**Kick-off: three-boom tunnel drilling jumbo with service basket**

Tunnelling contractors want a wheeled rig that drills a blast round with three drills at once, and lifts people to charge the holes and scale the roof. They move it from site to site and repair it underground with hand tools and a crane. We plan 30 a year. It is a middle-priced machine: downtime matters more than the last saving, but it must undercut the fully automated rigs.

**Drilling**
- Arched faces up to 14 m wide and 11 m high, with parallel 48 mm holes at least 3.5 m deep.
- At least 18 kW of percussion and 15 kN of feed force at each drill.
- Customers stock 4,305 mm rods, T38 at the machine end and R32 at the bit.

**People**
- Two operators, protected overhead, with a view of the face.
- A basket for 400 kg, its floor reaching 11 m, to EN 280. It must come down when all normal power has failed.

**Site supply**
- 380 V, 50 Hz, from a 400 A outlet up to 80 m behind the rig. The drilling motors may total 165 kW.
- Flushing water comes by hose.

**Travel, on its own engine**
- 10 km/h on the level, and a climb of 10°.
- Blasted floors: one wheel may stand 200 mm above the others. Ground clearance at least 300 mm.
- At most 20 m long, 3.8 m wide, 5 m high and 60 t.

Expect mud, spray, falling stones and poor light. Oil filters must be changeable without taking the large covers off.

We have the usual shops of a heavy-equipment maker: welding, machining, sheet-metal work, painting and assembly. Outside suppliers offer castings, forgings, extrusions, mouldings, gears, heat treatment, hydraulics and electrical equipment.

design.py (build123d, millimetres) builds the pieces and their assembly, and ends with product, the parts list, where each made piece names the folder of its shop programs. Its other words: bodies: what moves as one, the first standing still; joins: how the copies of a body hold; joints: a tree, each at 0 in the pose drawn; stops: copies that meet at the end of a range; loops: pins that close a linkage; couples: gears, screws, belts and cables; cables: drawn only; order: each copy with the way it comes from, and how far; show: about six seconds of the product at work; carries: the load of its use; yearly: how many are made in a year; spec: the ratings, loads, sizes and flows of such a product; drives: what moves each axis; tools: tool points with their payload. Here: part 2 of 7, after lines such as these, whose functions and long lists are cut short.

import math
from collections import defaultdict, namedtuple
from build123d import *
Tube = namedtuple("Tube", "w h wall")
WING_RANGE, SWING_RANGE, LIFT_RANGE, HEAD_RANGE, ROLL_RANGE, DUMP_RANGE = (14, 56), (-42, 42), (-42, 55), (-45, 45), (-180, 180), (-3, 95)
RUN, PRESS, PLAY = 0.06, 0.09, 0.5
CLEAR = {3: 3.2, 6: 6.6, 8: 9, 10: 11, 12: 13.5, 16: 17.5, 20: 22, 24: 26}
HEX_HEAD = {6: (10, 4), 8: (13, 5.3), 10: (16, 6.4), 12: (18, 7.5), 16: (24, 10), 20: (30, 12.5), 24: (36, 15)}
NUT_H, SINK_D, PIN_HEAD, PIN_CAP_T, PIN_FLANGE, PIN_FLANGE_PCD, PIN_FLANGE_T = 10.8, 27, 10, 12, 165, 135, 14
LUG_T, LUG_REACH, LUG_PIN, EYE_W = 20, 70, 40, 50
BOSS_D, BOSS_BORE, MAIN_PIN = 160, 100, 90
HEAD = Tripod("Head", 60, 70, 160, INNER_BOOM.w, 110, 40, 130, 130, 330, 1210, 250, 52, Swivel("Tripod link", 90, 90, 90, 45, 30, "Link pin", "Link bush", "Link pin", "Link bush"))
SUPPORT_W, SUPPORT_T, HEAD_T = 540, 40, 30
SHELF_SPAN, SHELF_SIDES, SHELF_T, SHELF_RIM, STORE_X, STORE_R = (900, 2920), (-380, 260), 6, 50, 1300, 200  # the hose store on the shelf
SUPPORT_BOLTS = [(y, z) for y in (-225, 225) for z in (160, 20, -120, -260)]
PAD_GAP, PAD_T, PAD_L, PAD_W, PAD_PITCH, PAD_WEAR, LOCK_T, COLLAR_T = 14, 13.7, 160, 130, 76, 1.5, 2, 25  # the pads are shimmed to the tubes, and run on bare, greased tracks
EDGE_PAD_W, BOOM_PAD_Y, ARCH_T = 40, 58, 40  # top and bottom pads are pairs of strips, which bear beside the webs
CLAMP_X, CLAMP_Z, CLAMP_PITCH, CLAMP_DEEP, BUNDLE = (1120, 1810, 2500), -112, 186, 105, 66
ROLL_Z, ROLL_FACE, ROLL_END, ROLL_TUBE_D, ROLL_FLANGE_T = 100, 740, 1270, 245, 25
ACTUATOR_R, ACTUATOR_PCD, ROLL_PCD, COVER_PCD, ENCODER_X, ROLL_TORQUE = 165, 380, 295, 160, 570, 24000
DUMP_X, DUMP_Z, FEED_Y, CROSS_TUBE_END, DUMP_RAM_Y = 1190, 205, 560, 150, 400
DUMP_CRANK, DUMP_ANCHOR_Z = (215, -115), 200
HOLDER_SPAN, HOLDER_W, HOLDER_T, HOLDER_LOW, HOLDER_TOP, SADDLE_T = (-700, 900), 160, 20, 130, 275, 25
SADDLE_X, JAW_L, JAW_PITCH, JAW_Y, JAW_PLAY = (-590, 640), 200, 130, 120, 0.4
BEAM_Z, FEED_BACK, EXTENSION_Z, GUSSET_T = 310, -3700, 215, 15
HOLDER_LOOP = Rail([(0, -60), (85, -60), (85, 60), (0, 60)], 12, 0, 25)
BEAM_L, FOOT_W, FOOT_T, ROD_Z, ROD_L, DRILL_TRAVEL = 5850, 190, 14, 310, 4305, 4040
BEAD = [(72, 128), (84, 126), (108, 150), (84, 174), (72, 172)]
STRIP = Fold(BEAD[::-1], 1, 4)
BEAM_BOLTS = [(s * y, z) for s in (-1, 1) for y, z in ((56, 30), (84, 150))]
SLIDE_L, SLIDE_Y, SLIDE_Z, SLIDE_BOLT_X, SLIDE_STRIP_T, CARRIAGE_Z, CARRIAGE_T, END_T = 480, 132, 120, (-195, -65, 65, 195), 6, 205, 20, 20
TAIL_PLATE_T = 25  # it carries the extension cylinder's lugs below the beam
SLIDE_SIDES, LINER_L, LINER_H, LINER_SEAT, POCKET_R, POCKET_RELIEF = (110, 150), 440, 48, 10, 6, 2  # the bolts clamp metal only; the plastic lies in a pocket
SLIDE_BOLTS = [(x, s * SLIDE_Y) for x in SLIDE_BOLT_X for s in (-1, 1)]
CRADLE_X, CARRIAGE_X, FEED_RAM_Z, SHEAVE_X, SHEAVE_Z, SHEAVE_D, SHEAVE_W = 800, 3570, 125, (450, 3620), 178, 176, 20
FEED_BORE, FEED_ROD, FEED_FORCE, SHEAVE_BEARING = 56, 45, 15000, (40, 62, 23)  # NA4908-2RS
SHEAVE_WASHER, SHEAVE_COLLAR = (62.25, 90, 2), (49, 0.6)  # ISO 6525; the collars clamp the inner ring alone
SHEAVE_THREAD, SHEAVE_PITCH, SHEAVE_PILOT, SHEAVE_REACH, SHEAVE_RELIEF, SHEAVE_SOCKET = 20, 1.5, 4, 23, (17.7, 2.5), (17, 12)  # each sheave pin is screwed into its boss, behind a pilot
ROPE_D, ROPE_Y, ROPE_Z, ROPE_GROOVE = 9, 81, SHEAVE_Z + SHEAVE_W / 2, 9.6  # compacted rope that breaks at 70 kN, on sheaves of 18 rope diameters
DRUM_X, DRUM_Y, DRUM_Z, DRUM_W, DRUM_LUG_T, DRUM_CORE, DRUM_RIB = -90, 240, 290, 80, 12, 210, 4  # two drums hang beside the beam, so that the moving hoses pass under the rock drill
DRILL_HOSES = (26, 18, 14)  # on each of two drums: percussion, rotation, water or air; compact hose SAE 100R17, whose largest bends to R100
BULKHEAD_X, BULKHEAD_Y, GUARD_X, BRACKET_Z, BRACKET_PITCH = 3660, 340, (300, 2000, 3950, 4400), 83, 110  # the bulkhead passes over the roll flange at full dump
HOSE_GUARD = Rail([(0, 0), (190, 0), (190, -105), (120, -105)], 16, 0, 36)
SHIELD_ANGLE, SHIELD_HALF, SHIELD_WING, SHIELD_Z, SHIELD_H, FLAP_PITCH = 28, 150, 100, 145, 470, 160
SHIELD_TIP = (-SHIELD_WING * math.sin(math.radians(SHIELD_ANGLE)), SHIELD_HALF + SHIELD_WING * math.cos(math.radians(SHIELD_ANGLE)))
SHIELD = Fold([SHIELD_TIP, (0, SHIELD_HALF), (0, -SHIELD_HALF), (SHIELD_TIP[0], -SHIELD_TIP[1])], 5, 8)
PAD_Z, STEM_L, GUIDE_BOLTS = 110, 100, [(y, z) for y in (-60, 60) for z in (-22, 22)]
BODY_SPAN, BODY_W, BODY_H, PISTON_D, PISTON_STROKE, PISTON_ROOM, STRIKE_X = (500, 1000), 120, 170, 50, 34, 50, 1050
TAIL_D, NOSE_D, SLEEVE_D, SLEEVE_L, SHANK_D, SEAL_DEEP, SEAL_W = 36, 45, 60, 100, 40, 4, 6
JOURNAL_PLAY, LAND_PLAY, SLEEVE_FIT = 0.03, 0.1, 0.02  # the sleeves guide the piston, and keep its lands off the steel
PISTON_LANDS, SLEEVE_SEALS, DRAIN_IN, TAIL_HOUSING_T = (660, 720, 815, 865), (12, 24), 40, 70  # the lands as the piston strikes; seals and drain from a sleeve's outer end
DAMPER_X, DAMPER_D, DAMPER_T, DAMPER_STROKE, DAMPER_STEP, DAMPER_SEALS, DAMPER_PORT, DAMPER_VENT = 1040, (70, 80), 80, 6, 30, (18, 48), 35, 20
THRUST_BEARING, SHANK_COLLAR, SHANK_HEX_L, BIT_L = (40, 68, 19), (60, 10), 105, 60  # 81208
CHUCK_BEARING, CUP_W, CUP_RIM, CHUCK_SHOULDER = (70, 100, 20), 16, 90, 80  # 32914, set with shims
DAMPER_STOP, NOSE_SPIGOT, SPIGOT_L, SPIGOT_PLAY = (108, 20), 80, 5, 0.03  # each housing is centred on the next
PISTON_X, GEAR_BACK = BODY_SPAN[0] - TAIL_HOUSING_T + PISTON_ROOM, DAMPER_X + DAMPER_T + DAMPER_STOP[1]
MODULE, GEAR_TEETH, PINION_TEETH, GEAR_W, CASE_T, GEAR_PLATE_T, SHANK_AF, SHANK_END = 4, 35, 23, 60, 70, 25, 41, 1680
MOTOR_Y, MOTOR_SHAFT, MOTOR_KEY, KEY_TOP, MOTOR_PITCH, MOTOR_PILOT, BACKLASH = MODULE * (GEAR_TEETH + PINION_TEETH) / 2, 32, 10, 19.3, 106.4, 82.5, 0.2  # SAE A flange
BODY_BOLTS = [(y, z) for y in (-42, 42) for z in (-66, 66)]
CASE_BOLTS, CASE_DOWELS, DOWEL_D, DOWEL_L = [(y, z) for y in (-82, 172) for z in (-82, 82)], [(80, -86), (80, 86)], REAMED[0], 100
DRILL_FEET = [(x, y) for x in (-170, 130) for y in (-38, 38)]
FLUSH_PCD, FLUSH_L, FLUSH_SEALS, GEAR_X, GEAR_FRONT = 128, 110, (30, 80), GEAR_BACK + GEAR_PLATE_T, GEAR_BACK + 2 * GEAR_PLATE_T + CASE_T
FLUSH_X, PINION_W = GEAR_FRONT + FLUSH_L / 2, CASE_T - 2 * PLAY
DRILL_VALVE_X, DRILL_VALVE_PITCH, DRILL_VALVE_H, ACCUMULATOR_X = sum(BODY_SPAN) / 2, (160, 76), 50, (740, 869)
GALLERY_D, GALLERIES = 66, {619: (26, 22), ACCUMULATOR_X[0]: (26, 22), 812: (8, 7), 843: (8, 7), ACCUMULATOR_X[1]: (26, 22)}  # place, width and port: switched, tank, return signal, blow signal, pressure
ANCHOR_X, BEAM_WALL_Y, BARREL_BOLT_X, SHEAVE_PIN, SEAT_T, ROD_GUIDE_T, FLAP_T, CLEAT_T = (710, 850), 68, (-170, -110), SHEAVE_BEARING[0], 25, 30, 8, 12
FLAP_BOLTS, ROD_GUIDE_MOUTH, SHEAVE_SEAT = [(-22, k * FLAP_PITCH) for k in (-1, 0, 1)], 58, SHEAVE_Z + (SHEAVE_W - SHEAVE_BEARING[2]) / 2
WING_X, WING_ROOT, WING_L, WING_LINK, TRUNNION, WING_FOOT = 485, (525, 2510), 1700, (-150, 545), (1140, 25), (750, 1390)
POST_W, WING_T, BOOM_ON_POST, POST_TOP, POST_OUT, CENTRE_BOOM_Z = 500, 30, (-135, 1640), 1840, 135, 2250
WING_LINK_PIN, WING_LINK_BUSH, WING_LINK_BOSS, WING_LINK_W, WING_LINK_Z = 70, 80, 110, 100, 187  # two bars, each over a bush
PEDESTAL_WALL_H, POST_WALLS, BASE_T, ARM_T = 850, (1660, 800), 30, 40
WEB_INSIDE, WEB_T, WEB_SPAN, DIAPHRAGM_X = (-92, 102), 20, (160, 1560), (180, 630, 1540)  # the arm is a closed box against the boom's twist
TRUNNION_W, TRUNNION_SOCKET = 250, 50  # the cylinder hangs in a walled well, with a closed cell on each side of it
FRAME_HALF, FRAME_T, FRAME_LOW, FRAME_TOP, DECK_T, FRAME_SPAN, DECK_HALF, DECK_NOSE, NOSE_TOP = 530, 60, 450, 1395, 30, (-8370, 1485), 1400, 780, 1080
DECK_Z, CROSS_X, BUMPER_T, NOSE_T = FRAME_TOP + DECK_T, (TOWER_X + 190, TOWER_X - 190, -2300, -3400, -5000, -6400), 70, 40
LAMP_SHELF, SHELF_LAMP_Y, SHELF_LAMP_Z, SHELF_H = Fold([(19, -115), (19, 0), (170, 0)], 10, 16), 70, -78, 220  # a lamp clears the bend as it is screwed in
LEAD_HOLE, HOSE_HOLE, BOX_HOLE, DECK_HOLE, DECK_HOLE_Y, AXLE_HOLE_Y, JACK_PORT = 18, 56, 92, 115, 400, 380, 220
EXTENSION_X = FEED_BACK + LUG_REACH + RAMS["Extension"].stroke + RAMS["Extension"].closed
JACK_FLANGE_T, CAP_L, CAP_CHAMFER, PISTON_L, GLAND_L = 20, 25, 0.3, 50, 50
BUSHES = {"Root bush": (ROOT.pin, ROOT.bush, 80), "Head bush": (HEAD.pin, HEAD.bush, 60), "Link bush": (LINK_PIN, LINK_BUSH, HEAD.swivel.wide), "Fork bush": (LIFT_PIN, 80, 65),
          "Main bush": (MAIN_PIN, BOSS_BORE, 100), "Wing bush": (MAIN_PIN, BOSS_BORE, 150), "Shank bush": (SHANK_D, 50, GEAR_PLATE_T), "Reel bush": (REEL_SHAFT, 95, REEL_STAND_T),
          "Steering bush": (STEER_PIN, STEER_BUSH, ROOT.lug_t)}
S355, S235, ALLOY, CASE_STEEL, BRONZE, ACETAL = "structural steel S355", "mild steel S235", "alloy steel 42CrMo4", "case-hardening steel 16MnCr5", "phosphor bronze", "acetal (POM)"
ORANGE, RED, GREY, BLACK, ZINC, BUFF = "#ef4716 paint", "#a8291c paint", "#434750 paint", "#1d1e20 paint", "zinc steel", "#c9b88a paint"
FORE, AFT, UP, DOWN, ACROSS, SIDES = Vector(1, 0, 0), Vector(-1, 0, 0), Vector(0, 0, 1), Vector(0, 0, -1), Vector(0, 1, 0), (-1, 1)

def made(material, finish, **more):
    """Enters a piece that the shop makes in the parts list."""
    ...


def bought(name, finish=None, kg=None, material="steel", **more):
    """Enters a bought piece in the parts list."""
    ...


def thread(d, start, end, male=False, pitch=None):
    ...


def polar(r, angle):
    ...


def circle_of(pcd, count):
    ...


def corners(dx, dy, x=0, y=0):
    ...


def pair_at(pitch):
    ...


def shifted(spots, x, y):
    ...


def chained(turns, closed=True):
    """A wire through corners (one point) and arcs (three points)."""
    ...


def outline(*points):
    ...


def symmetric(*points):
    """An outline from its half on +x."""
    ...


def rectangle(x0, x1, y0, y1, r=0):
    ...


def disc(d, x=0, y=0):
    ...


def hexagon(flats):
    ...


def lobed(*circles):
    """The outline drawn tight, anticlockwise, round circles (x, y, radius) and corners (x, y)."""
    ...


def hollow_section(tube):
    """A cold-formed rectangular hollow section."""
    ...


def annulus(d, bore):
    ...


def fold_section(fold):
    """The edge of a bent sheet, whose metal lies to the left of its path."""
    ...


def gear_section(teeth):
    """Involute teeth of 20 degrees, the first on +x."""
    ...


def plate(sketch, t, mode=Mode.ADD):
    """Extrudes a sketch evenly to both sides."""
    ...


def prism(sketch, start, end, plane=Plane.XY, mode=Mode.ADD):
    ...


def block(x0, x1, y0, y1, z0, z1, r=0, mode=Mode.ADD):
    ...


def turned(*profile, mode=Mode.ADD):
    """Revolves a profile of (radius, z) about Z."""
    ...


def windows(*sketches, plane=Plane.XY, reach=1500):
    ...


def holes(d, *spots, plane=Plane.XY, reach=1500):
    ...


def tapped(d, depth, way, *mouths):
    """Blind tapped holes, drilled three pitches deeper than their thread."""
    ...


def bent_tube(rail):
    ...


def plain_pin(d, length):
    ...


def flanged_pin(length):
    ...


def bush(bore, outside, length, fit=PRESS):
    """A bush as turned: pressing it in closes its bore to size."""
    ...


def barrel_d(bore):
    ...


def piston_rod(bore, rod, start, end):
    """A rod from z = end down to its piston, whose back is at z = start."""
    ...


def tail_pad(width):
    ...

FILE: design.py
@made(BRONZE, "bronze")
def make_tail_pad():
    return tail_pad(PAD_W)


@made(BRONZE, "bronze")
def make_tail_strip():
    return tail_pad(EDGE_PAD_W)


@made(S355, ORANGE)
def make_clamp_post():
    """Stands on the boom; the hoses lie in its notch, under the clamp bar."""
    with BuildPart() as p:
        plate(rectangle(0, CLAMP_DEEP, 0, CLAMP_PITCH + 40), 25)
        windows(rectangle(CLAMP_DEEP - BUNDLE - 4, 2 * CLAMP_DEEP, 42, CLAMP_PITCH - 2, 25))
        tapped(10, 22, AFT, (CLAMP_DEEP, 20, 0), (CLAMP_DEEP, 20 + CLAMP_PITCH, 0))
    return p.part


@made(S355, BLACK)
def make_hose_shelf():
    """The hose bundles lie on it in a loop that rolls forward at half the telescope's speed."""
    with BuildPart() as p:
        plate(rectangle(*SHELF_SPAN, *SHELF_SIDES, 30), SHELF_T)
    return p.part


@made(S355, BLACK)
def make_shelf_rim():
    return strip(SHELF_SPAN[1] - SHELF_SPAN[0] - 200, SHELF_RIM, SHELF_T)


@made(S355, ORANGE)
def make_clamp_bar():
    with BuildPart() as p:
        plate(rectangle(-45, 45, 2, CLAMP_PITCH + 45, 10), 10)
        holes(CLEAR[10], (0, 20), (0, 20 + CLAMP_PITCH))
        windows(rectangle(-12, 12, 45, CLAMP_PITCH - 5, 10))
    return p.part


ACTUATOR = f"helical rotary actuator 360 deg, {ROLL_TORQUE // 1000} kN m at 210 bar, with counterbalance valve and absolute angle encoder, 24 V CAN"


@bought(ACTUATOR, BLACK, 215)
def make_actuator_housing():
    length = ROLL_FACE - HEAD.back - HEAD_T - 40.2
    with BuildPart() as p:
        turned((0, 0), (212, 0), (212, 30), (ACTUATOR_R, 30), (ACTUATOR_R, length - 70), (168, length - 60), (168, length), (90, length), (90, length - 60), (115, length - 60), (115, 40), (0, 40))
        block(-45, 45, ACTUATOR_R - 10, ACTUATOR_R + 55, 180, 330, 6)
        prism(disc(70, 0, ENCODER_X - HEAD.back - HEAD_T), -ACTUATOR_R - 60, 10 - ACTUATOR_R, Plane.XZ)
        holes(CLEAR[20], *circle_of(ACTUATOR_PCD, 8), reach=31)
    return p.part


@bought(ACTUATOR, BLACK, 175, threads=[thread(16, (x, y, 0), (x, y, -40)) for x, y in circle_of(ROLL_PCD, 12)])
def make_actuator_shaft():
    back = HEAD.back + HEAD_T + 40.2 - ROLL_FACE
    with BuildPart() as p:
        turned((0, 0), (168, 0), (168, -40), (89.9, -40), (89.9, -100.4), (114.9, -100.4), (114.9, back), (0, back))
        holes(16, *circle_of(ROLL_PCD, 12))
    return p.part


@made(S355, BLACK)
def make_roll_flange():
    with BuildPart() as p:
        plate(annulus(336, 150), ROLL_FLANGE_T)
        holes(CLEAR[16], *circle_of(ROLL_PCD, 12))
    return p.part


@made(S355, ORANGE)
def make_roll_tube():
    with BuildPart() as p:
        prism(annulus(ROLL_TUBE_D, ROLL_TUBE_D - 32), ROLL_FACE + ROLL_FLANGE_T, ROLL_END)
    return p.part


@made(S355, ORANGE)
def make_roll_end_plate():
    r = ROLL_TUBE_D / 2
    with BuildPart() as p:
        plate(lobed((0, 0, r), (r, 135), (-r, 135)), END_T)
        holes(110)
        holes(10, *circle_of(COVER_PCD, 10))
    return p.part


@made(S355, ORANGE)
def make_roll_cover():
    with BuildPart() as p:
        plate(disc(200), END_T)
        holes(CLEAR[10], *circle_of(COVER_PCD, 10))
        holes(16)
    return p.part


@bought("eye bolt DIN 580 M16", ZINC, 0.3, threads=[thread(16, (0, 0, 0), (0, 0, -27), True)])
def make_eye_bolt():
    with BuildPart() as p:
        turned((0, -27), (8, -27), (8, 0), (17.5, 0), (17.5, 8), (0, 8))
        plate(Plane.XZ * disc(63, 0, 34), 14)
        holes(35, (0, 34), plane=Plane.XZ)
    return p.part


@made(S355, ORANGE)
def make_tube_cradle():
    with BuildPart() as p:
        plate(outline((-260, -30), (ROLL_END + END_T - DUMP_X, -30), (ROLL_END + END_T - DUMP_X, 135), (80, 170), (-120, 170)), 20)
        holes(BOSS_D + 0.2, (0, DUMP_Z))
    return p.part


def boss(length, d=BOSS_D, bore=BOSS_BORE):
    """A length of heavy tube, bored for two bushes."""
    with BuildPart() as p:
        plate(annulus(d, bore), length)
    return p.part


CROSS_TUBE_L = CROSS_TUBE_END + FEED_Y - HOLDER_W / 2 - PLAY
NIPPLE_Z = (0, round(CROSS_TUBE_L / 2) - CROSS_TUBE_END)


@made(S355, ORANGE)
def make_cross_tube():
    with BuildPart() as p:
        add(boss(CROSS_TUBE_L))
        holes(10, *((0, z) for z in NIPPLE_Z), plane=Plane.YZ.offset(BOSS_D / 2), reach=BOSS_D / 2)
    return p.part


@bought("grease nipple DIN 71412 A M10", ZINC, 0.01, threads=[thread(10, (0, 0, 0), (0, 0, -8), True)])
def make_grease_nipple():
    with BuildPart() as p:
        turned((0, -8), (5, -8), (5, 4), (2.5, 7), (3.25, 9), (2, 12), (0, 12))
        prism(hexagon(11), 0, 4)
    return p.part


def crank(reach):
    with BuildPart() as p:
        plate(lobed((0, 0, 108), (reach, 0, 45)), LUG_T)
        holes(BOSS_D + 0.4)
        holes(LUG_PIN, (reach, 0))
    return p.part


@made(S355, ORANGE)
def make_dump_crank():
    return crank(math.hypot(*DUMP_CRANK))


def ram_lug(reach):
    with BuildPart() as p:
        plate(lobed((0, 0, 45), (-reach, 58), (-reach, -58)), LUG_T)
        holes(LUG_PIN)
    return p.part


@made(S355, ORANGE)
def make_ram_lug():
    return ram_lug(LUG_REACH)


@made(S355, ORANGE)
def make_holder_side():
    back, nose = HOLDER_SPAN
    with BuildPart() as p:
        plate(outline((back, HOLDER_LOW), (-260, HOLDER_LOW, 80), (-100, -100, 30), (110, -100, 10), (110, HOLDER_LOW, 20), (nose, HOLDER_LOW), (nose, HOLDER_TOP), (back, HOLDER_TOP)), HOLDER_T)
        holes(MAIN_PIN)
        holes(LUG_PIN, (EXTENSION_X, EXTENSION_Z))
    return p.part


@made(S355, ORANGE)
def make_holder_floor():
    with BuildPart() as p:
        plate(rectangle(*HOLDER_SPAN, HOLDER_T - HOLDER_W / 2, HOLDER_W / 2 - HOLDER_T), 12)
    return p.part


@made(S355, ORANGE)
def make_holder_web():
    with BuildPart() as p:
        plate(rectangle(HOLDER_T - HOLDER_W / 2, HOLDER_W / 2 - HOLDER_T, -95, HOLDER_LOW), 12)
    return p.part


@made(S355, ORANGE)
def make_holder_front():
    with BuildPart() as p:
        plate(outline((-250, HOLDER_LOW, 10), (110, HOLDER_LOW, 20), (140, HOLDER_TOP), (35, HOLDER_TOP), (35, 170, 15), (-35, 170, 15), (-35, HOLDER_TOP), (-250, HOLDER_TOP, 10)), HOLDER_T)
    return p.part


@made(S355, ORANGE)
def make_holder_rib():
    with BuildPart() as p:
        plate(outline((0, -100), (45, -70, 10), (45, 70, 10), (0, 100)), 12)
    return p.part


@made(S355, ORANGE)
def make_holder_tie():
    """Runs under the notch, and leads the dump cylinder's moment into both sides of the holder."""
    with BuildPart() as p:
        plate(outline((0, -245), (45, -215, 10), (80, -100, 20), (80, -30, 20), (30, 100, 10), (0, 100)), HOLDER_T)
    return p.part


@made(S355, ORANGE)
def make_holder_gusset():
    with BuildPart() as p:
        plate(outline((0, -HOLDER_W / 2), (-145, -HOLDER_W / 2), (-145, -110, 10), (-25, -245, 10), (0, -245)), GUSSET_T)
    return p.part


@made(S235, ORANGE)
def make_holder_loop():
    with BuildPart() as p:
        bent_tube(HOLDER_LOOP)
    return p.part


@made(S355, ORANGE)
def make_holder_saddle():
    with BuildPart() as p:
        plate(rectangle(-110, 110, -145, 145, 15), SADDLE_T)
        holes(CLEAR[16], *corners(JAW_PITCH, 2 * JAW_Y))
    return p.part


@made(BRONZE, "bronze")
def make_beam_jaw():
    with BuildPart() as p:
        block(-JAW_L / 2, JAW_L / 2, 75, 140, HOLDER_TOP + SADDLE_T - BEAM_Z, 30)
        block(-JAW_L, JAW_L, 0, FOOT_W / 2 + JAW_PLAY, -JAW_PLAY, FOOT_T + JAW_PLAY, mode=Mode.SUBTRACT)
        holes(16, (-JAW_PITCH / 2, JAW_Y), (JAW_PITCH / 2, JAW_Y))
    return p.part


# ---------------------------------------------------------------- Feed


@made("aluminium 6061-T6", "#8d8782 paint")
def make_feed_beam():
    bead = [(*point, STRIP.r) for point in BEAD[1:-1]]
    with BuildPart() as p:
        prism(symmetric((FOOT_W / 2, 0, 2), (FOOT_W / 2, FOOT_T, 2), (BEAM_WALL_Y, FOOT_T, 5), (BEAM_WALL_Y, 122), (66, 129), *bead, (66, 171), (56, 160), (56, 62, 14)), 0, BEAM_L)
        prism(rectangle(-44, 44, 12, 50, 14), 0, BEAM_L, mode=Mode.SUBTRACT)
        tapped(12, 32, UP, *((x, y, 0) for x, y in BEAM_BOLTS))
        tapped(12, 32, DOWN, *((x, y, BEAM_L) for x, y in BEAM_BOLTS))
        holes(10, *((BRACKET_Z, x + s * BRACKET_PITCH / 2) for x in (BULKHEAD_X, *GUARD_X) for s in SIDES), plane=Plane.YZ)
    return p.part


@made("stainless spring steel 301", "stainless steel")
def make_guide_strip():
    with BuildPart() as p:
        plate(fold_section(STRIP), BEAM_L / 2)
    return p.part


@made(S355, ORANGE)
def make_feed_tail_plate():
    """Its wing holds the drill's hoses in line with the drums, by their bulkhead fittings. Turned over, it serves the other hand."""
    low = DRUM_Z - DRUM_CORE / 2 - 50
    with BuildPart() as p:
        plate(symmetric((60, -165, 15), (115, 0, 30), (115, ROPE_Z + 27, 10)), TAIL_PLATE_T)
        plate(outline((0, low - 70), (DRUM_Y - DRUM_W, low, 60), (DRUM_Y + DRUM_W + 15, low, 15), (DRUM_Y + DRUM_W + 15, ROPE_Z + 27, 15), (0, ROPE_Z + 27)), TAIL_PLATE_T)
        holes(CLEAR[12], *BEAM_BOLTS, *((s * ROPE_Y, ROPE_Z) for s in SIDES))
        holes(CLEAR[20], (0, FEED_RAM_Z))
        for d, middle in drum_grooves():
            holes(d + 1, *((DRUM_Y + s * middle, DRUM_Z - hose_wrap(d)) for s in SIDES))
    return p.part


def shield_wing(s):
    """The plane of the back of a shield's wing, from its tip: x outward, y along the bend."""
    x, y = polar(1, s * (90 + SHIELD_ANGLE))
    return Plane((SHIELD_TIP[0], s * SHIELD_TIP[1], 0), x_dir=(x, y, 0), z_dir=(s * y, -s * x, 0))


@made(S235, "#f9753a paint")
def make_nose_shield():
    with BuildPart() as p:
        plate(fold_section(SHIELD), SHIELD_H)
        block(0, SHIELD.t, -135, 135, 0, SHIELD_H / 2 + 20)
        holes(CLEAR[12], *((y, z - SHIELD_Z) for y, z in BEAM_BOLTS), plane=Plane.YZ)
        holes(64, (0, ROD_Z - SHIELD_Z), plane=Plane.YZ)
        holes(CLEAR[12], (-ROPE_Y, ROPE_Z - SHIELD_Z), plane=Plane.YZ)
        for s in SIDES:
            holes(CLEAR[10], *FLAP_BOLTS, plane=shield_wing(s), reach=10)
    return p.part


@made("rubber NR", "#4a4c55 rubber")
def make_nose_flap():
    with BuildPart() as p:
        plate(rectangle(-45, 90, -SHIELD_H / 2, SHIELD_H / 2, 3), FLAP_T)
        holes(CLEAR[10], *FLAP_BOLTS)
    return p.part


@made(S235, BLACK)
def make_flap_strip():
    with BuildPart() as p:
        plate(rectangle(-42, -2, -210, 210, 5), CLEAT_T)
        holes(10, *FLAP_BOLTS)
    return p.part


@made(S355, BUFF)
def make_nose_plate():
    with BuildPart() as p:
        plate(symmetric((45, -45, 20), (108, 0, 20), (115, 180, 40), (100, ROD_Z + 55, 20)), END_T)
        holes(CLEAR[12], *BEAM_BOLTS, (-ROPE_Y, ROPE_Z))
        holes(64, (0, ROD_Z))
        holes(12, *shifted(GUIDE_BOLTS, 0, ROD_Z))
    return p.part


@made(S355, BUFF)
def make_pad_stem():
    with BuildPart() as p:
        prism(annulus(127, 107), 0, STEM_L)
    return p.part


@made(S355, BUFF)
def make_pad_seat():
    with BuildPart() as p:
        plate(disc(150), SEAT_T)
        holes(20)
    return p.part


@bought("rubber buffer 200 x 70 on a steel plate with M20 stud", "#4a4c55 rubber", 3.6, "rubber NR", threads=[thread(20, (0, 0, 0), (0, 0, -SEAT_T), True)])
def make_rock_pad():
    with BuildPart() as p:
        turned((0, -SEAT_T), (10, -SEAT_T), (10, 0), (100, 0), (100, 70, 14), (0, 70))
    return p.part


@made(ALLOY, "steel")
def make_rod_guide():
    with BuildPart() as p:
        plate(rectangle(-88, 88, -45, 45, 30), ROD_GUIDE_T)
        with Locations((0, 0, ROD_GUIDE_T / 2)):
            CounterSinkHole(25, ROD_GUIDE_MOUTH / 2, counter_sink_angle=90)
        holes(CLEAR[12], *GUIDE_BOLTS)
    return p.part


@made(S355, ORANGE)
def make_bracket_foot():
    with BuildPart() as p:
        plate(rectangle(-75, 75, -20, 20, 6), CLEAT_T)
        holes(CLEAR[10], *pair_at(BRACKET_PITCH))
    return p.part


@made(S355, "#d98a4a paint")
def make_hose_bulkhead():
    with BuildPart() as p:
        plate(rectangle(BEAM_WALL_Y + CLEAT_T, BULKHEAD_Y, -20, 20), 12)
        plate(rectangle(BULKHEAD_Y - 80, BULKHEAD_Y + 80, -95, 75, 40), 12)
        windows(rectangle(BULKHEAD_Y - 64, BULKHEAD_Y + 64, -79, 59, 26))
    return p.part


@made(S235, ORANGE)
def make_hose_guard():
    with BuildPart() as p:
        bent_tube(HOSE_GUARD)
    return p.part


@made(ACETAL, "black plastic")
def make_vee_slide():
    apex, z, back, half = BEAD[2][0] + 1.8, BEAD[2][1], SLIDE_SIDES[0] + LINER_SEAT, (LINER_H + PRESS) / 2
    with BuildPart() as p:
        plate(outline((92, z - half), (back, z - half), (back, z + half), (92, z + half), (92, z + apex - 92), (apex, z), (92, z - apex + 92)), LINER_L)
    return p.part


POCKET_CORNERS = corners(*(size - 2 * (POCKET_R - POCKET_RELIEF) for size in (LINER_H, LINER_L)))


@made("aluminium 6061-T6", BLACK)
def make_slide_holder():
    face = Plane.YZ.offset(SLIDE_SIDES[0]).shift_origin((SLIDE_SIDES[0], BEAD[2][1], 0))
    with BuildPart() as p:
        plate(rectangle(*SLIDE_SIDES, SLIDE_Z, CARRIAGE_Z), SLIDE_L)
        windows(rectangle(-LINER_H / 2, LINER_H / 2, -LINER_L / 2, LINER_L / 2), plane=face, reach=LINER_SEAT)
        holes(2 * POCKET_R, *POCKET_CORNERS, plane=face, reach=LINER_SEAT)
        holes(CLEAR[12], *((SLIDE_Y, x) for x in SLIDE_BOLT_X), plane=Plane.XZ)
    return p.part


@made(S235, ZINC)
def make_slide_strip():
    with BuildPart() as p:
        plate(rectangle(-SLIDE_L / 2, SLIDE_L / 2, -18, 18, 5), SLIDE_STRIP_T)
        holes(CLEAR[12], *((x, 0) for x in SLIDE_BOLT_X))
    return p.part


@made(S355, ORANGE)
def make_cradle_plate():
    with BuildPart() as p:
        plate(rectangle(-255, 255, -150, 150, 15), CARRIAGE_T)
        holes(12, *SLIDE_BOLTS)
        holes(CLEAR[16], *DRILL_FEET)
    return p.part


@made(S355, ORANGE)
def make_rope_anchor():
    with BuildPart() as p:
        plate(rectangle(ROPE_Y - 40, ROPE_Y + 10, SHEAVE_Z - 1, CARRIAGE_Z), SEAT_T)
        holes(12, (ROPE_Y, ROPE_Z))
    return p.part


@made(S355, ORANGE)
def make_carriage_plate():
    """The drums hang in its fork. Turned over, it serves the other hand."""
    end, throat, near, far = SLIDE_L / 2, DRUM_X + 135, DRUM_Y - DRUM_W - PLAY, DRUM_Y + DRUM_W + PLAY
    with BuildPart() as p:
        plate(outline((-end, -near, 15), (end, -near, 15), (end, near, 15), (end - 70, near, 15), (throat + 60, far + 30, 30), (DRUM_X - 80, far + 30, 10), (DRUM_X - 80, far), (throat, far, 10), (throat, near, 10), (-end, near, 15)), CARRIAGE_T)
        plate(rectangle(GEAR_FRONT + DRILL_TRAVEL / 2 - CARRIAGE_X, 0, -40, 40, 8), CARRIAGE_T)  # the drill's front stop
        holes(12, *SLIDE_BOLTS)
        holes(CLEAR[16], *((x, 0) for x in BARREL_BOLT_X))
    return p.part


@made(S355, ORANGE)
def make_guide_stand():
    with BuildPart() as p:
        plate(symmetric((85, CARRIAGE_Z + CARRIAGE_T - ROD_Z), (85, 55, 30)), END_T)
        holes(64)
        holes(12, *GUIDE_BOLTS)
    return p.part


@made(S355, BLACK)
def make_drum_lug():
    low = CARRIAGE_Z + CARRIAGE_T - DRUM_Z
    with BuildPart() as p:
        plate(lobed((0, 0, 42), (-70, low), (70, low)), DRUM_LUG_T)
        holes(LUG_PIN)
    return p.part


def drum_grooves():
    """Each hose's diameter, and the middle of its groove from the drum's face."""
    return [(d, sum(DRILL_HOSES[:k]) + d / 2 + (k + 1) * (DRUM_RIB + 2) - 1) for k, d in enumerate(DRILL_HOSES)]


def hose_wrap(d):
    return (DRUM_CORE + d) / 2 + 1


@made(ACETAL, "black plastic")
def make_hose_drum():
    with BuildPart() as p:
        turned((LUG_PIN / 2, 0), (124, 0), (125, 1), (125, DRUM_W - 1), (124, DRUM_W), (LUG_PIN / 2, DRUM_W))
        for d, z in drum_grooves():
            prism(annulus(260, DRUM_CORE), z - d / 2 - 1, z + d / 2 + 1, mode=Mode.SUBTRACT)
    return p.part


FEED_RAM = f"hydraulic feed cylinder {FEED_BORE}/{FEED_ROD} x {DRILL_TRAVEL // 2}, 210 bar, fed through its rod, with load-holding valve, stroke transducer and sheave bosses"
SHEAVE_BORE, SHEAVE_TAPPED = SHEAVE_PILOT + PLAY, SHEAVE_REACH + SHEAVE_RELIEF[1]
SHEAVE_THREADS = [thread(SHEAVE_THREAD, *((0, SHEAVE_SEAT - FEED_RAM_Z - deep, z) for deep in (SHEAVE_BORE, SHEAVE_TAPPED)), pitch=SHEAVE_PITCH) for z in SHEAVE_X]

@bought(FEED_RAM, BLACK, 41, threads=[thread(16, (0, CARRIAGE_Z - FEED_RAM_Z, CARRIAGE_X + x), (0, CARRIAGE_Z - FEED_RAM_Z - 30, CARRIAGE_X + x)) for x in BARREL_BOLT_X] + SHEAVE_THREADS)
def make_feed_barrel():
    gland = SHEAVE_X[0] + 40
    bottom, seat = gland + DRILL_TRAVEL / 2 + PISTON_L, SHEAVE_SEAT - FEED_RAM_Z
    rod, bore, r = FEED_ROD / 2, FEED_BORE / 2, barrel_d(FEED_BORE) / 2
    with BuildPart() as p:
        turned((rod, SHEAVE_X[0] - 40), (r, SHEAVE_X[0] - 40), (r, SHEAVE_X[1] + 40), (0, SHEAVE_X[1] + 40), (0, bottom), (bore, bottom), (bore, gland), (rod, gland))
        block(-22, 22, 15, CARRIAGE_Z - FEED_RAM_Z, CARRIAGE_X + BARREL_BOLT_X[0] - 25, CARRIAGE_X + BARREL_BOLT_X[1] + 25)
        tapped(16, 30, -ACROSS, *((0, CARRIAGE_Z - FEED_RAM_Z, CARRIAGE_X + x) for x in BARREL_BOLT_X))
        for z in SHEAVE_X:
            block(-31, 31, rod + 1, seat - 8, z - 38, z + 38)
            prism(disc(SHEAVE_WASHER[1], 0, z), SHEAVE_COLLAR[1] - seat, 8 - seat, Plane.XZ)
            prism(disc(SHEAVE_COLLAR[0], 0, z), -seat, SHEAVE_COLLAR[1] - seat, Plane.XZ)
            holes(SHEAVE_PIN, (0, z), plane=Plane.XZ.offset(-seat), reach=SHEAVE_BORE)
            holes(SHEAVE_THREAD, (0, z), plane=Plane.XZ.offset(-seat), reach=SHEAVE_TAPPED)
    return p.part


@bought(FEED_RAM, "chrome", 22, threads=[thread(20, (0, 0, 0), (0, 0, -45))])
def make_feed_rod():
    with BuildPart() as p:
        piston_rod(FEED_BORE, FEED_ROD, -SHEAVE_X[0] - 40 - DRILL_TRAVEL / 2 - PISTON_L, 0)
        tapped(20, 45, DOWN, (0, 0, 0))
    return p.part


@bought(f"swaged stud terminal M12 for {ROPE_D} mm wire rope", ZINC, 0.12, threads=[thread(12, (0, 0, 0), (0, 0, -80), True)])
def make_rope_end():
    with BuildPart() as p:
        turned((0, -80), (6, -80), (6, 0), (8, 0), (8, 50), (0, 50))
    return p.part


@bought("ISO4032 M12")
def make_nut_m12():
    with BuildPart() as p:
        prism(hexagon(HEX_HEAD[12][0]), 0, NUT_H)
        holes(12)
    return p.part


def sheave_blank():
    bore, r = SHEAVE_BEARING[1] / 2 - 0.015, SHEAVE_D / 2
    with BuildPart() as p:
        turned((bore, 0), (r - 1, 0), (r, 1), (r, SHEAVE_W - 1), (r - 1, SHEAVE_W), (bore + 1, SHEAVE_W), (bore, SHEAVE_W - 1))
    return p.part


@made(ALLOY, "steel")
def make_rope_sheave():
    root, half, middle = ROPE_Y - ROPE_D / 2, ROPE_GROOVE / 2, SHEAVE_W / 2
    seat = [Vector(root + half, middle + half), Vector(root, middle), Vector(root + half, middle - half)]
    with BuildPart() as p:
        add(sheave_blank())
        revolve(Plane.XZ * Face(chained([[Vector(SHEAVE_D, middle - half)], [Vector(SHEAVE_D, middle + half)], seat])), Axis.Z, mode=Mode.SUBTRACT)
    return p.part


def flat_ring(bore, outside, width):
    with BuildPart() as p:
        prism(annulus(outside, bore), 0, width)
    return p.part


@bought("sealed needle roller bearing NA4908-2RS, 40 x 62 x 23", "steel", 0.25)
def make_sheave_bearing():
    return flat_ring(*SHEAVE_BEARING)


@bought("thrust washer ISO 6525, 62 x 90 x 2, PTFE on bronze", "bronze", 0.05, "bronze")
def make_sheave_washer():
    return flat_ring(*SHEAVE_WASHER)


SHEAVE_HEAD, SHEAVE_SHOULDER, SHEAVE_TIP = -4.5, SHEAVE_BEARING[2] + SHEAVE_PILOT, SHEAVE_BEARING[2] + SHEAVE_REACH
SHEAVE_RUN_OUT, SOCKET_FLOOR, SOCKET_DRILLED = SHEAVE_SHOULDER + SHEAVE_RELIEF[1], SHEAVE_HEAD + SHEAVE_SOCKET[1], SHEAVE_SOCKET[1] + 2


def sheave_pin_blank():
    r, head, collar, rise = (SHEAVE_PIN - SLEEVE_FIT) / 2, SHEAVE_WASHER[1] / 2, SHEAVE_COLLAR[0] / 2, SHEAVE_COLLAR[1]
    stud = SHEAVE_THREAD / 2
    with BuildPart() as p:
        turned((0, SHEAVE_HEAD), (head - 1, SHEAVE_HEAD), (head, SHEAVE_HEAD + 1), (head, -rise), (collar, -rise), (collar, 0), (r, 0), (r, SHEAVE_SHOULDER - 0.5), (r - 0.5, SHEAVE_SHOULDER),
               (stud, SHEAVE_SHOULDER), (stud, SHEAVE_TIP - 1), (stud - 1, SHEAVE_TIP), (0, SHEAVE_TIP))
    return p.part


@made(ALLOY, "steel", threads=[thread(SHEAVE_THREAD, (0, 0, SHEAVE_RUN_OUT), (0, 0, SHEAVE_TIP), True, SHEAVE_PITCH)])
def make_sheave_pin():
    """Set with threadlocker, it clamps the bearing's inner ring to the boss. Its head keeps the sheave, between two thrust washers, however the feed is rolled."""
    flats, floor = SHEAVE_SOCKET[0], SHEAVE_HEAD + SOCKET_DRILLED
    with BuildPart() as p:
        add(sheave_pin_blank())
        prism(annulus(SHEAVE_THREAD, SHEAVE_RELIEF[0]), SHEAVE_SHOULDER, SHEAVE_RUN_OUT, mode=Mode.SUBTRACT)
        turned((0, SHEAVE_HEAD), (flats / 2, SHEAVE_HEAD), (flats / 2, floor), (0, floor + 0.3 * flats), mode=Mode.SUBTRACT)
        prism(hexagon(flats), SHEAVE_HEAD, SOCKET_FLOOR, mode=Mode.SUBTRACT)
    return p.part


# ---------------------------------------------------------------- Rock drill


def gear_case_outline():
    return rectangle(-105, 195, -105, 105, 25)


def bored(*steps):
    """Bores along Z, each as (diameter, from, to)."""
    for d, start, end in steps:
        prism(disc(d), start, end, mode=Mode.SUBTRACT)


CYLINDER_BORES = [(SLEEVE_D, BODY_SPAN[0], BODY_SPAN[0] + SLEEVE_L), (PISTON_D, *BODY_SPAN), (SLEEVE_D, BODY_SPAN[1] - SPIGOT_L - SLEEVE_L, BODY_SPAN[1]), (NOSE_SPIGOT, BODY_SPAN[1] - SPIGOT_L - 0.2, BODY_SPAN[1])]
SLEEVE_ENDS = (BODY_SPAN[0], BODY_SPAN[1] - SPIGOT_L)


@made(ALLOY, BLACK)
def make_percussion_cylinder():
    """Each port opens into a ring gallery, so that the oil reaches the piston evenly all round."""
    top = Plane.XZ.offset(-BODY_H / 2)
    with BuildPart() as p:
        block(-BODY_W / 2, BODY_W / 2, -BODY_H / 2, BODY_H / 2, *BODY_SPAN)
        bored(*CYLINDER_BORES, *((GALLERY_D, z - width / 2, z + width / 2) for z, (width, _) in GALLERIES.items()))
        tapped(12, 28, UP, *((x, y, BODY_SPAN[0]) for x, y in BODY_BOLTS))
        tapped(12, 28, DOWN, *((x, y, BODY_SPAN[1]) for x, y in BODY_BOLTS))
        tapped(16, 26, ACROSS, *((y, -BODY_H / 2, CRADLE_X + x) for x, y in DRILL_FEET))
        tapped(10, 20, -ACROSS, *((x, BODY_H / 2, DRILL_VALVE_X + z) for z, x in corners(*DRILL_VALVE_PITCH)))
        for z, (_, port) in GALLERIES.items():
            holes(port, (0, z), plane=top, reach=BODY_H / 2)
        holes(9, *((0, z - s * DRAIN_IN) for s, z in zip(SIDES, SLEEVE_ENDS)), plane=top, reach=BODY_H / 2)
        holes(24, *((0, z) for z in ACCUMULATOR_X), plane=Plane.YZ.offset(-BODY_W / 2), reach=BODY_W / 2)
    return p.part


def body_outline():
    return rectangle(-BODY_W / 2, BODY_W / 2, -BODY_H / 2 + 1, BODY_H / 2 - 1, 8)


@made(S355, BLACK)
def make_tail_housing():
    with BuildPart() as p:
        plate(body_outline(), TAIL_HOUSING_T)
        holes(TAIL_D + 4)
        holes(CLEAR[12], *BODY_BOLTS)
    return p.part


@made(ALLOY, BLACK)
def make_back_head():
    with BuildPart() as p:
        plate(body_outline(), GEAR_PLATE_T)
        holes(CLEAR[12], *BODY_BOLTS, (0, 0))  # the middle hole takes the oiled air that keeps dirt from the piston's tail
    return p.part


PISTON_ROUNDS = (TAIL_D - JOURNAL_PLAY, PISTON_D - LAND_PLAY, NOSE_D - JOURNAL_PLAY)


@made(CASE_STEEL, "steel")
def make_impact_piston():
    """Oil at 190 bar stands on the ring at the nose (373 mm2), and is switched onto the ring at the tail (946 mm2): after the losses of valve and ports, 330 J a blow at 60 Hz, 20 kW.
    The groove opens the return signal to the tank 7 before the strike. The front land opens the blow signal 18 into the return, the valve is over 0.6 ms later,
    and the oil turns the piston round at 34, which is 16 short of the back head. 17 past the strike the land shuts the pressure gallery: a dashpot.
    Nose and tail stay in their seals from the back head to the dashpot.
    """
    tail, land, nose = (d / 2 for d in PISTON_ROUNDS)
    rear, *groove, ahead, end = (x - PISTON_X for x in (*PISTON_LANDS, STRIKE_X))
    with BuildPart() as p:
        turned((0, 0), (tail - 1, 0), (tail, 1), (tail, rear), (land, rear), (land, ahead), (nose, ahead), (nose, end - 3), (nose - 3, end), (0, end))
        prism(annulus(PISTON_D, 41), *groove, mode=Mode.SUBTRACT)
    return p.part


def seal_groove(d, z):
    prism(disc(d + 2 * SEAL_DEEP), z, z + SEAL_W, mode=Mode.SUBTRACT)


def piston_sleeve(d):
    """From its outer end: two seals, then a groove that drains the gap to the tank, so that the seals see no working pressure."""
    with BuildPart() as p:
        add(bush(d, SLEEVE_D, SLEEVE_L, SLEEVE_FIT))
        for z in (*SLEEVE_SEALS, DRAIN_IN - SEAL_W / 2):
            seal_groove(d, z)
        holes(5, (0, DRAIN_IN), plane=Plane.XZ.offset(-SLEEVE_D), reach=SLEEVE_D)
    return p.part


@made(BRONZE, "bronze")
def make_tail_sleeve():
    return piston_sleeve(TAIL_D)


@made(BRONZE, "bronze")
def make_nose_sleeve():
    return piston_sleeve(NOSE_D)


def rod_seal(d):
    """Drawn free: the rod squeezes its lip by 13 %."""
    r = d / 2
    with BuildPart() as p:
        turned((r + 0.6, 0), (r + SEAL_DEEP, 0), (r + SEAL_DEEP, SEAL_W - 1), (r + 0.6, SEAL_W - 1), (r - 0.6, (SEAL_W - 1) / 2))
    return p.part


@bought("polyurethane percussion rod seal 45 x 53 x 5", "black rubber", 0.004, "TPU")
def make_nose_seal():
    return rod_seal(NOSE_D)


@bought("polyurethane percussion rod seal 36 x 44 x 5", "black rubber", 0.003, "TPU")
def make_tail_seal():
    return rod_seal(TAIL_D)


def damper_bore():
    """From the front: the seat of the stop, the damper's two bores, and the way for the impact piston."""
    (small, large), seat, stop, step, way = (d / 2 for d in DAMPER_D), DAMPER_STOP[0] / 2, DAMPER_X + DAMPER_T, DAMPER_X + DAMPER_STEP, NOSE_D / 2 + 1.5
    return [(seat, GEAR_BACK), (seat, stop), (large + 1, stop), (large, stop - 3), (large, step), (small + 1, step), (small, step - 2), (small, DAMPER_X), (way, DAMPER_X), (way, SLEEVE_ENDS[1])]


@made(ALLOY, BLACK)
def make_damper_housing():
    """Its spigot centres it in the cylinder, and holds the nose sleeve in."""
    bore = damper_bore()
    with BuildPart() as p:
        block(-BODY_W / 2, BODY_W / 2, -BODY_H / 2, BODY_H / 2, BODY_SPAN[1], GEAR_BACK)
        prism(disc(NOSE_SPIGOT - SPIGOT_PLAY), SLEEVE_ENDS[1], BODY_SPAN[1])
        turned((0, bore[0][1]), *bore, (0, bore[-1][1]), mode=Mode.SUBTRACT)
        holes(CLEAR[12], *BODY_BOLTS)
        holes(9, (0, DAMPER_X + DAMPER_PORT), plane=Plane.XZ.offset(-BODY_H / 2), reach=BODY_H / 2)
        holes(9, (0, BODY_SPAN[1] + DAMPER_VENT), plane=Plane.YZ.offset(-BODY_W / 2), reach=BODY_W / 2)
    return p.part


@made(ALLOY, "steel")
def make_damper_piston():
    """Percussion pressure on its step (1,178 mm2, 22 kN) holds it forward against the 15 kN of feed, and lets it yield to the recoil."""
    small, large = ((d - RUN) / 2 for d in DAMPER_D)
    bore, cup, floor, step = BUSHES["Shank bush"][1] / 2, THRUST_BEARING[1] / 2 + 0.1, DAMPER_T - THRUST_BEARING[2], DAMPER_STEP + DAMPER_STROKE + 2
    with BuildPart() as p:
        turned((bore, DAMPER_STROKE), (small - 1, DAMPER_STROKE), (small, DAMPER_STROKE + 1), (small, step), (large, step), (large, DAMPER_T - 0.5), (large - 0.5, DAMPER_T), (cup, DAMPER_T), (cup, floor), (bore, floor))
        for d, z in zip(DAMPER_D, DAMPER_SEALS):
            prism(annulus(d, d - 2 * SEAL_DEEP), z, z + SEAL_W, mode=Mode.SUBTRACT)
    return p.part


def piston_seal(d):
    """Drawn free: it is stretched 1 % on the groove's floor, and the bore squeezes its lip."""
    r, floor, wide = d / 2, d / 2 - SEAL_DEEP - 0.3, SEAL_W - 0.3
    with BuildPart() as p:
        turned((floor, 0), (r - 0.6, 0), (r + 0.4, wide / 2), (r - 0.6, wide), (floor, wide))
    return p.part


@bought("polyurethane piston seal 70 x 62 x 5.7", "black rubber", 0.005, "TPU")
def make_small_damper_seal():
    return piston_seal(DAMPER_D[0])


@bought("polyurethane piston seal 80 x 72 x 5.7", "black rubber", 0.006, "TPU")
def make_large_damper_seal():
    return piston_seal(DAMPER_D[1])


@bought("cylindrical roller thrust bearing 81208, 40 x 68 x 19", "steel", 0.25)
def make_thrust_bearing():
    return flat_ring(*THRUST_BEARING)


@made(ALLOY, "steel")
def make_damper_stop():
    """Stops the damper piston, centres the rear gear plate on the damper housing, and backs the cup of the chuck's rear bearing."""
    rim, spigot, bore, t = (DAMPER_STOP[0] - SPIGOT_PLAY) / 2, (CHUCK_BEARING[1] - SPIGOT_PLAY) / 2, THRUST_BEARING[1] / 2 + PLAY, DAMPER_STOP[1]
    with BuildPart() as p:
        turned((bore, 0), (rim - 1, 0), (rim, 1), (rim, t), (spigot, t), (spigot, t + SPIGOT_L), (CUP_RIM / 2, t + SPIGOT_L), (CUP_RIM / 2, t), (bore, t))
    return p.part


TAPER_BEARING = "tapered roller bearing 32914, 70 x 100 x 20"


def raceway(gap):
    """The cone on which the rollers run, from the cup's back face."""
    return (CUP_RIM / 2 - gap, 0), (CUP_RIM / 2 + 3 - gap, CUP_W)


@bought(TAPER_BEARING, "steel", 0.14)
def make_chuck_bearing_cup():
    r = CHUCK_BEARING[1] / 2
    with BuildPart() as p:
        turned(*raceway(0), (r, CUP_W), (r, 0))
    return p.part


@bought(TAPER_BEARING, "steel", 0.35)
def make_chuck_bearing_cone():
    r, rib, width = CHUCK_BEARING[0] / 2, CHUCK_SHOULDER / 2 + 2, CHUCK_BEARING[2]
    with BuildPart() as p:
        turned((r, 0), *raceway(0.02), (rib, CUP_W), (rib, width), (r, width))
    return p.part


@bought(f"dowel pin DIN 6325, {DOWEL_D} m6 x {DOWEL_L}", "steel", 0.12)
def make_case_dowel():
    return plain_pin(DOWEL_D + 0.02, DOWEL_L)


@made(ALLOY, BLACK)
def make_rear_gear_plate():
    with BuildPart() as p:
        plate(gear_case_outline(), GEAR_PLATE_T)
        holes(CHUCK_BEARING[1])
        holes(DOWEL_D, *CASE_DOWELS)
        holes(MOTOR_PILOT, (MOTOR_Y, 0))
        holes(12, *CASE_BOLTS, (MOTOR_Y, -MOTOR_PITCH / 2), (MOTOR_Y, MOTOR_PITCH / 2))
        with Locations(*((x, y, GEAR_PLATE_T / 2) for x, y in BODY_BOLTS)):
            CounterSinkHole(CLEAR[12] / 2, SINK_D / 2, counter_sink_angle=90)
    return p.part


@made(S355, BLACK)
def make_gear_case():
    with BuildPart() as p:
        plate(gear_case_outline(), CASE_T)
        windows(lobed((0, 0, 77), (MOTOR_Y, 0, 53)))
        holes(CLEAR[12], *CASE_BOLTS)
        holes(DOWEL_D, *CASE_DOWELS)
    return p.part


@made(ALLOY, BLACK)
def make_front_gear_plate():
    with BuildPart() as p:
        plate(gear_case_outline(), GEAR_PLATE_T)
        holes(CHUCK_BEARING[1])
        holes(DOWEL_D, *CASE_DOWELS)
        holes(CLEAR[12], *CASE_BOLTS, (MOTOR_Y, 0))  # the last hole takes the oiled air for gears and bushes
        holes(12, *circle_of(FLUSH_PCD, 4))
    return p.part


@made("stainless steel 304", "stainless steel")
def make_flushing_head():
    """Its spigot centres it in the gear plate and backs the cup there. Ahead of the shank's front bush, water enters a ring chamber between two seals, and the shank through its cross hole."""
    bore, seat, spigot, flange = SHANK_D / 2 + 1, BUSHES["Shank bush"][1] / 2, (CHUCK_BEARING[1] - SPIGOT_PLAY) / 2, FLUSH_PCD / 2 + 14
    with BuildPart() as p:
        turned((seat, 0), (CUP_RIM / 2, 0), (CUP_RIM / 2, SPIGOT_L), (spigot, SPIGOT_L), (spigot, 0), (flange, 0), (flange, -20), (42, -20), (42, -FLUSH_L), (bore, -FLUSH_L), (bore, -GEAR_PLATE_T), (seat, -GEAR_PLATE_T))
        for z in FLUSH_SEALS:
            seal_groove(SHANK_D, -z - SEAL_W)
        bored((SHANK_D + 14, -FLUSH_L / 2 - 12, 12 - FLUSH_L / 2))
        holes(CLEAR[12], *circle_of(FLUSH_PCD, 4))
        holes(13, (0, -FLUSH_L / 2), plane=Plane.XZ.offset(-42), reach=42)
    return p.part


@bought("rod seal 40 x 48 x 5", "black rubber", 0.003, "rubber NBR")
def make_shank_seal():
    return rod_seal(SHANK_D)


def chuck_hub():
    """The two journals, and the shoulders that the bearings' cones stand against."""
    r, shoulder, out = (CHUCK_BEARING[0] + SLEEVE_FIT) / 2, CHUCK_SHOULDER / 2, CHUCK_BEARING[2]
    half = [(0, -out), (r - 1, -out), (r, 1 - out), (r, 0), (shoulder, 0)]
    turned(*half, *((a, CASE_T - z) for a, z in half[::-1]))


@made(ALLOY, "steel")
def make_chuck_gear():
    """Runs in two bearings of its own. When the rod is pulled, the shank slides 15 forward until its collar meets the rear journal."""
    with BuildPart() as p:
        chuck_hub()
        prism(gear_section(GEAR_TEETH), (CASE_T - GEAR_W) / 2, (CASE_T + GEAR_W) / 2)
        windows(hexagon(SHANK_AF))
    return p.part


@made(ALLOY, "steel")
def make_drill_pinion():
    with BuildPart() as p:
        prism(gear_section(PINION_TEETH), 0, PINION_W)
        holes(MOTOR_SHAFT)
        windows(rectangle(0, KEY_TOP, -MOTOR_KEY / 2, MOTOR_KEY / 2))
    return p.part


ORBITAL = "hydraulic orbital motor 160 cm3, 450 N m, 470 rpm, SAE A flange, 32 mm keyed shaft"


@bought(ORBITAL, BLACK, 10)
def make_motor_case():
    pilot, shaft, bolts = (MOTOR_PILOT - RUN) / 2, MOTOR_SHAFT / 2 + 0.05, [(0, s * MOTOR_PITCH / 2) for s in SIDES]
    with BuildPart() as p:
        turned((0, -190), (52, -190, 8), (52, -15), (pilot, -15), (pilot, 6), (0, 6))
        holes(24, *bolts, plane=Plane.XY.offset(-115), reach=100)
        prism(lobed((*bolts[0], 13), (4, 0, 47), (*bolts[1], 13), (-4, 0, 47)), -15, 0)
        turned((0, -80), (24, -80), (24, -20), (shaft, -20), (shaft, 6), (0, 6), mode=Mode.SUBTRACT)
        holes(CLEAR[12], *bolts)
    return p.part


@bought(ORBITAL, "steel", 1.2)
def make_motor_shaft():
    r = MOTOR_SHAFT / 2 - 0.02
    with BuildPart() as p:
        turned((0, -79.9), (23.95, -79.9), (23.95, -20.1), (r, -20.1), (r, 67), (r - 1, 68), (0, 68))
        block(0, KEY_TOP - 0.3, 0.03 - MOTOR_KEY / 2, MOTOR_KEY / 2 - 0.03, 20, 65)
    return p.part


@bought("percussion reversing valve, 230 bar, 10 bar drop at 500 L/min, with leak-oil gallery and port seals", BLACK, 10)
def make_reversing_valve():
    with BuildPart() as p:
        block(-230, 230, -50, 50, 0, 22, 8)
        block(-220, 220, -24, 24, 22, DRILL_VALVE_H, 8)
        holes(CLEAR[10], *corners(*DRILL_VALVE_PITCH))
    return p.part


@bought("diaphragm accumulator 0.5 L, 250 bar, with its sealing washer", BLACK, 4, threads=[thread(24, (0, 0, 0), (0, 0, -26), True)])
def make_accumulator():
    with BuildPart() as p:
        turned((0, -26), (12, -26), (12, 0), (25, 0), (25, 10), (62, 10, 20), (62, 85, 35), (0, 85))
    return p.part


T38, R32, WATER_WAY = (38, 15.6), (32, 12.7), 11  # rock tool threads (diameter, pitch) and flushing hole


@bought("shank adapter T38 with thrust collar", "blackened steel", 6.2, threads=[thread(T38[0], (0, 0, SHANK_END - 90), (0, 0, SHANK_END), True, T38[1])])
def make_shank():
    collar = DAMPER_X + DAMPER_T + SHANK_COLLAR[1]
    with BuildPart() as p:
        prism(disc(SHANK_D - RUN), STRIKE_X, SHANK_END - 90)
        prism(disc(SHANK_COLLAR[0]), collar - SHANK_COLLAR[1], collar)
        prism(hexagon(SHANK_AF - 0.1), collar, collar + SHANK_HEX_L)
        prism(disc(T38[0]), SHANK_END - 90, SHANK_END)
        prism(disc(WATER_WAY), FLUSH_X - 10, SHANK_END, mode=Mode.SUBTRACT)
        holes(WATER_WAY - 2, (0, FLUSH_X), plane=Plane.XZ)
    return p.part


@bought("coupling sleeve T38", "blackened steel", 1.8, threads=[thread(T38[0], (0, 0, -85), (0, 0, 85), False, T38[1])])
def make_coupling_sleeve():
    with BuildPart() as p:
        plate(annulus(55, T38[0]), 170)
    return p.part


@bought(f"drifter rod T38-H35-R32 x {ROD_L}", "blackened steel", 34, threads=[thread(T38[0], (0, 0, 0), (0, 0, 90), True, T38[1]), thread(R32[0], (0, 0, ROD_L - 70), (0, 0, ROD_L), True, R32[1])])
def make_drill_rod():
    with BuildPart() as p:
        prism(disc(T38[0]), 0, 90)
        prism(hexagon(35), 90, ROD_L - 70)
        prism(disc(R32[0]), ROD_L - 70, ROD_L)
        holes(WATER_WAY, reach=ROD_L)
    return p.part


@bought("button bit R32, 48 mm", "blackened steel", 1, threads=[thread(R32[0], (0, 0, -60), (0, 0, 0), False, R32[1])])
def make_drill_bit():
    """Drawn back, it stands between the nose guide and the face of the rock pad."""
    crown = BIT_L - 5
    with BuildPart() as p:
        turned((16, -60), (18, -60), (21, -54), (21, crown - 44), (24, crown - 19), (24, crown - 8), (17, crown), (4.5, crown), (4.5, 0), (16, 0))
        with Locations(*((x, y, crown) for x, y in circle_of(22, 5))):
            Cone(4.5, 1.5, BIT_L - crown, align=(Align.CENTER, Align.CENTER, Align.MIN))
    return p.part


# ---------------------------------------------------------------- Wings and pedestal

POST_INSIDE = POST_W - 2 * WING_T
POST_IN = BOOM_ON_POST[0] - SUPPORT_W / 2
WELL_SPAN, WELL_HALF = (DIAPHRAGM_X[1] + WEB_T / 2, DIAPHRAGM_X[2] - WEB_T / 2), TRUNNION_W / 2 + PLAY
LINK_ROOT = (WING_ROOT[0] + WING_LINK[0], WING_ROOT[1] + WING_LINK[1])
WING_RAM_L = (Vector(*WING_ROOT) + Vector(*TRUNNION).rotate(Axis.Z, WING_RANGE[1]) - Vector(*WING_FOOT)).length


def strip(length, width, t, r=0):
    """A plain rectangular plate."""
    with BuildPart() as p:
        plate(rectangle(-length / 2, length / 2, -width / 2, width / 2, r), t)
    return p.part


def cut_tube(tube, length):
    with BuildPart() as p:
        prism(hollow_section(tube), 0, length)
    return p.part


@made(S355, ORANGE)
def make_pedestal_base():
    with BuildPart() as p:
        plate(rectangle(-POST_W / 2 - 25, POST_W / 2 + 25, -FRAME_HALF, FRAME_HALF, 20), BASE_T)
        holes(200)
    return p.part


@made(S355, ORANGE)
def make_pedestal_plate():
    with BuildPart() as p:
        plate(symmetric((FRAME_HALF, DECK_Z + BASE_T), (FRAME_HALF, 2320, 60), (660, 2420, 100), (660, 2620, 110), (470, 2700, 80), (470, 3145, 80), (305, 3145, 75), (290, 2850, 60)), WING_T)
        holes(BOSS_D + 0.4, *((s * WING_ROOT[0], WING_ROOT[1]) for s in SIDES))
        holes(WING_LINK_PIN, *((s * LINK_ROOT[0], LINK_ROOT[1]) for s in SIDES))
        holes(24, *shifted(SUPPORT_BOLTS, 0, CENTRE_BOOM_Z))
    return p.part


@made(S355, ORANGE)
def make_pedestal_wall():
    return strip(POST_INSIDE, PEDESTAL_WALL_H, WING_T)


@made(S355, ORANGE)
def make_pedestal_rib():
    return strip(POST_INSIDE, 2 * FRAME_HALF - 3 * WING_T, WING_T)


@made(S355, ORANGE)
def make_wing_boss():
    return boss(POST_W)


@made(S355, ORANGE)
def make_wing_cheek():
    pins = [(0, 0), TRUNNION, (WING_L, 0)]
    with BuildPart() as p:
        plate(lobed((0, 0, 150), (700, -155), (WING_L, 0, 120), (TRUNNION[0], 150), (700, 160)), ARM_T)
        holes(MAIN_PIN, *pins)
        holes(12, *(spot for centre in pins for spot in shifted(circle_of(PIN_FLANGE_PCD, 4), *centre)))
    return p.part


@made(S355, ORANGE)
def make_knee_doubler():
    with BuildPart() as p:
        plate(lobed((0, 0, 110), (-230, 0, 100)), 20)
    return p.part


def wing_web(t, *openings):
    half = POST_W / 2 + PLAY
    with BuildPart() as p:
        plate(rectangle(*WEB_SPAN, -half, half), t)
        windows(*openings)
    return p.part


@made(S355, ORANGE)
def make_wing_top_web():
    return wing_web(WEB_T, rectangle(TRUNNION[0] - 55, TRUNNION[0] + 210, -82, 82, 80))


@made(S355, ORANGE)
def make_wing_bottom_web():
    return wing_web(WING_T, rectangle(WELL_SPAN[0], TRUNNION[0] + 80, -WELL_HALF, WELL_HALF, 120), disc(BOX_HOLE, 1395))


@made(S355, ORANGE)
def make_wing_diaphragm():
    return strip(WEB_INSIDE[1] - WEB_INSIDE[0], POST_W + 2 * PLAY, WEB_T)


@made(S355, ORANGE)
def make_wing_well_wall():
    with BuildPart() as p:
        plate(rectangle(*WELL_SPAN, *WEB_INSIDE), WEB_T)
        holes(MAIN_PIN, TRUNNION)
    return p.part


@made(ALLOY, "blackened steel")
def make_wing_pin():
    return flanged_pin(POST_W + 2 * ARM_T)


@made(ALLOY, "blackened steel")
def make_trunnion_pin():
    return flanged_pin(ARM_T + (POST_W - TRUNNION_W) / 2 + TRUNNION_SOCKET - 1)


@made(S355, ORANGE)
def make_wing_link():
    half = WING_LINK_W / 2
    with BuildPart() as p:
        plate(rectangle(0, WING_L, -half, half), WING_T)
        for x, toward in ((0, 1), (WING_L, -1)):
            plate(lobed((x, 0, 85), (x + toward * 220, -toward * half), (x + toward * 220, toward * half)), WING_T)
        holes(WING_LINK_BOSS + 0.4, (0, 0), (WING_L, 0))
    return p.part


@made(S355, ORANGE)
def make_wing_link_boss():
    return boss(POST_INSIDE - 2 * PLAY, WING_LINK_BOSS, WING_LINK_BUSH)


@made(S355, ORANGE)
def make_post_plate():
    with BuildPart() as p:
        plate(outline((POST_OUT, -125, 120), (POST_OUT, POST_TOP), (POST_IN, POST_TOP), (POST_IN, 1000, 100), (-140, 210, 200), (-125, -125, 115)), WING_T)
        holes(BOSS_D + 0.4)
        holes(WING_LINK_PIN, WING_LINK)
        holes(24, *shifted(SUPPORT_BOLTS, *BOOM_ON_POST))
    return p.part


@made(S355, ORANGE)
def make_post_outer_wall():
    return strip(POST_WALLS[0], POST_INSIDE, 20)


@made(S355, ORANGE)
def make_post_inner_wall():
    return strip(POST_WALLS[1], POST_INSIDE, 20)


@made(S355, ORANGE)
def make_post_cap():
    return strip(SUPPORT_W, POST_W, 12, 10)


@made(S235, ZINC)
def make_shelf_stand():
    return cut_tube(Tube(18, 18, 2), SHELF_H - 25)


@made(S235, RED)
def make_lamp_shelf():
    with BuildPart() as p:
        plate(fold_section(LAMP_SHELF), 330)
        holes(10, *((SHELF_LAMP_Z, s * SHELF_LAMP_Y) for s in SIDES), plane=Plane.YZ)
        holes(10, (90, 0), plane=Plane.XZ)
    return p.part
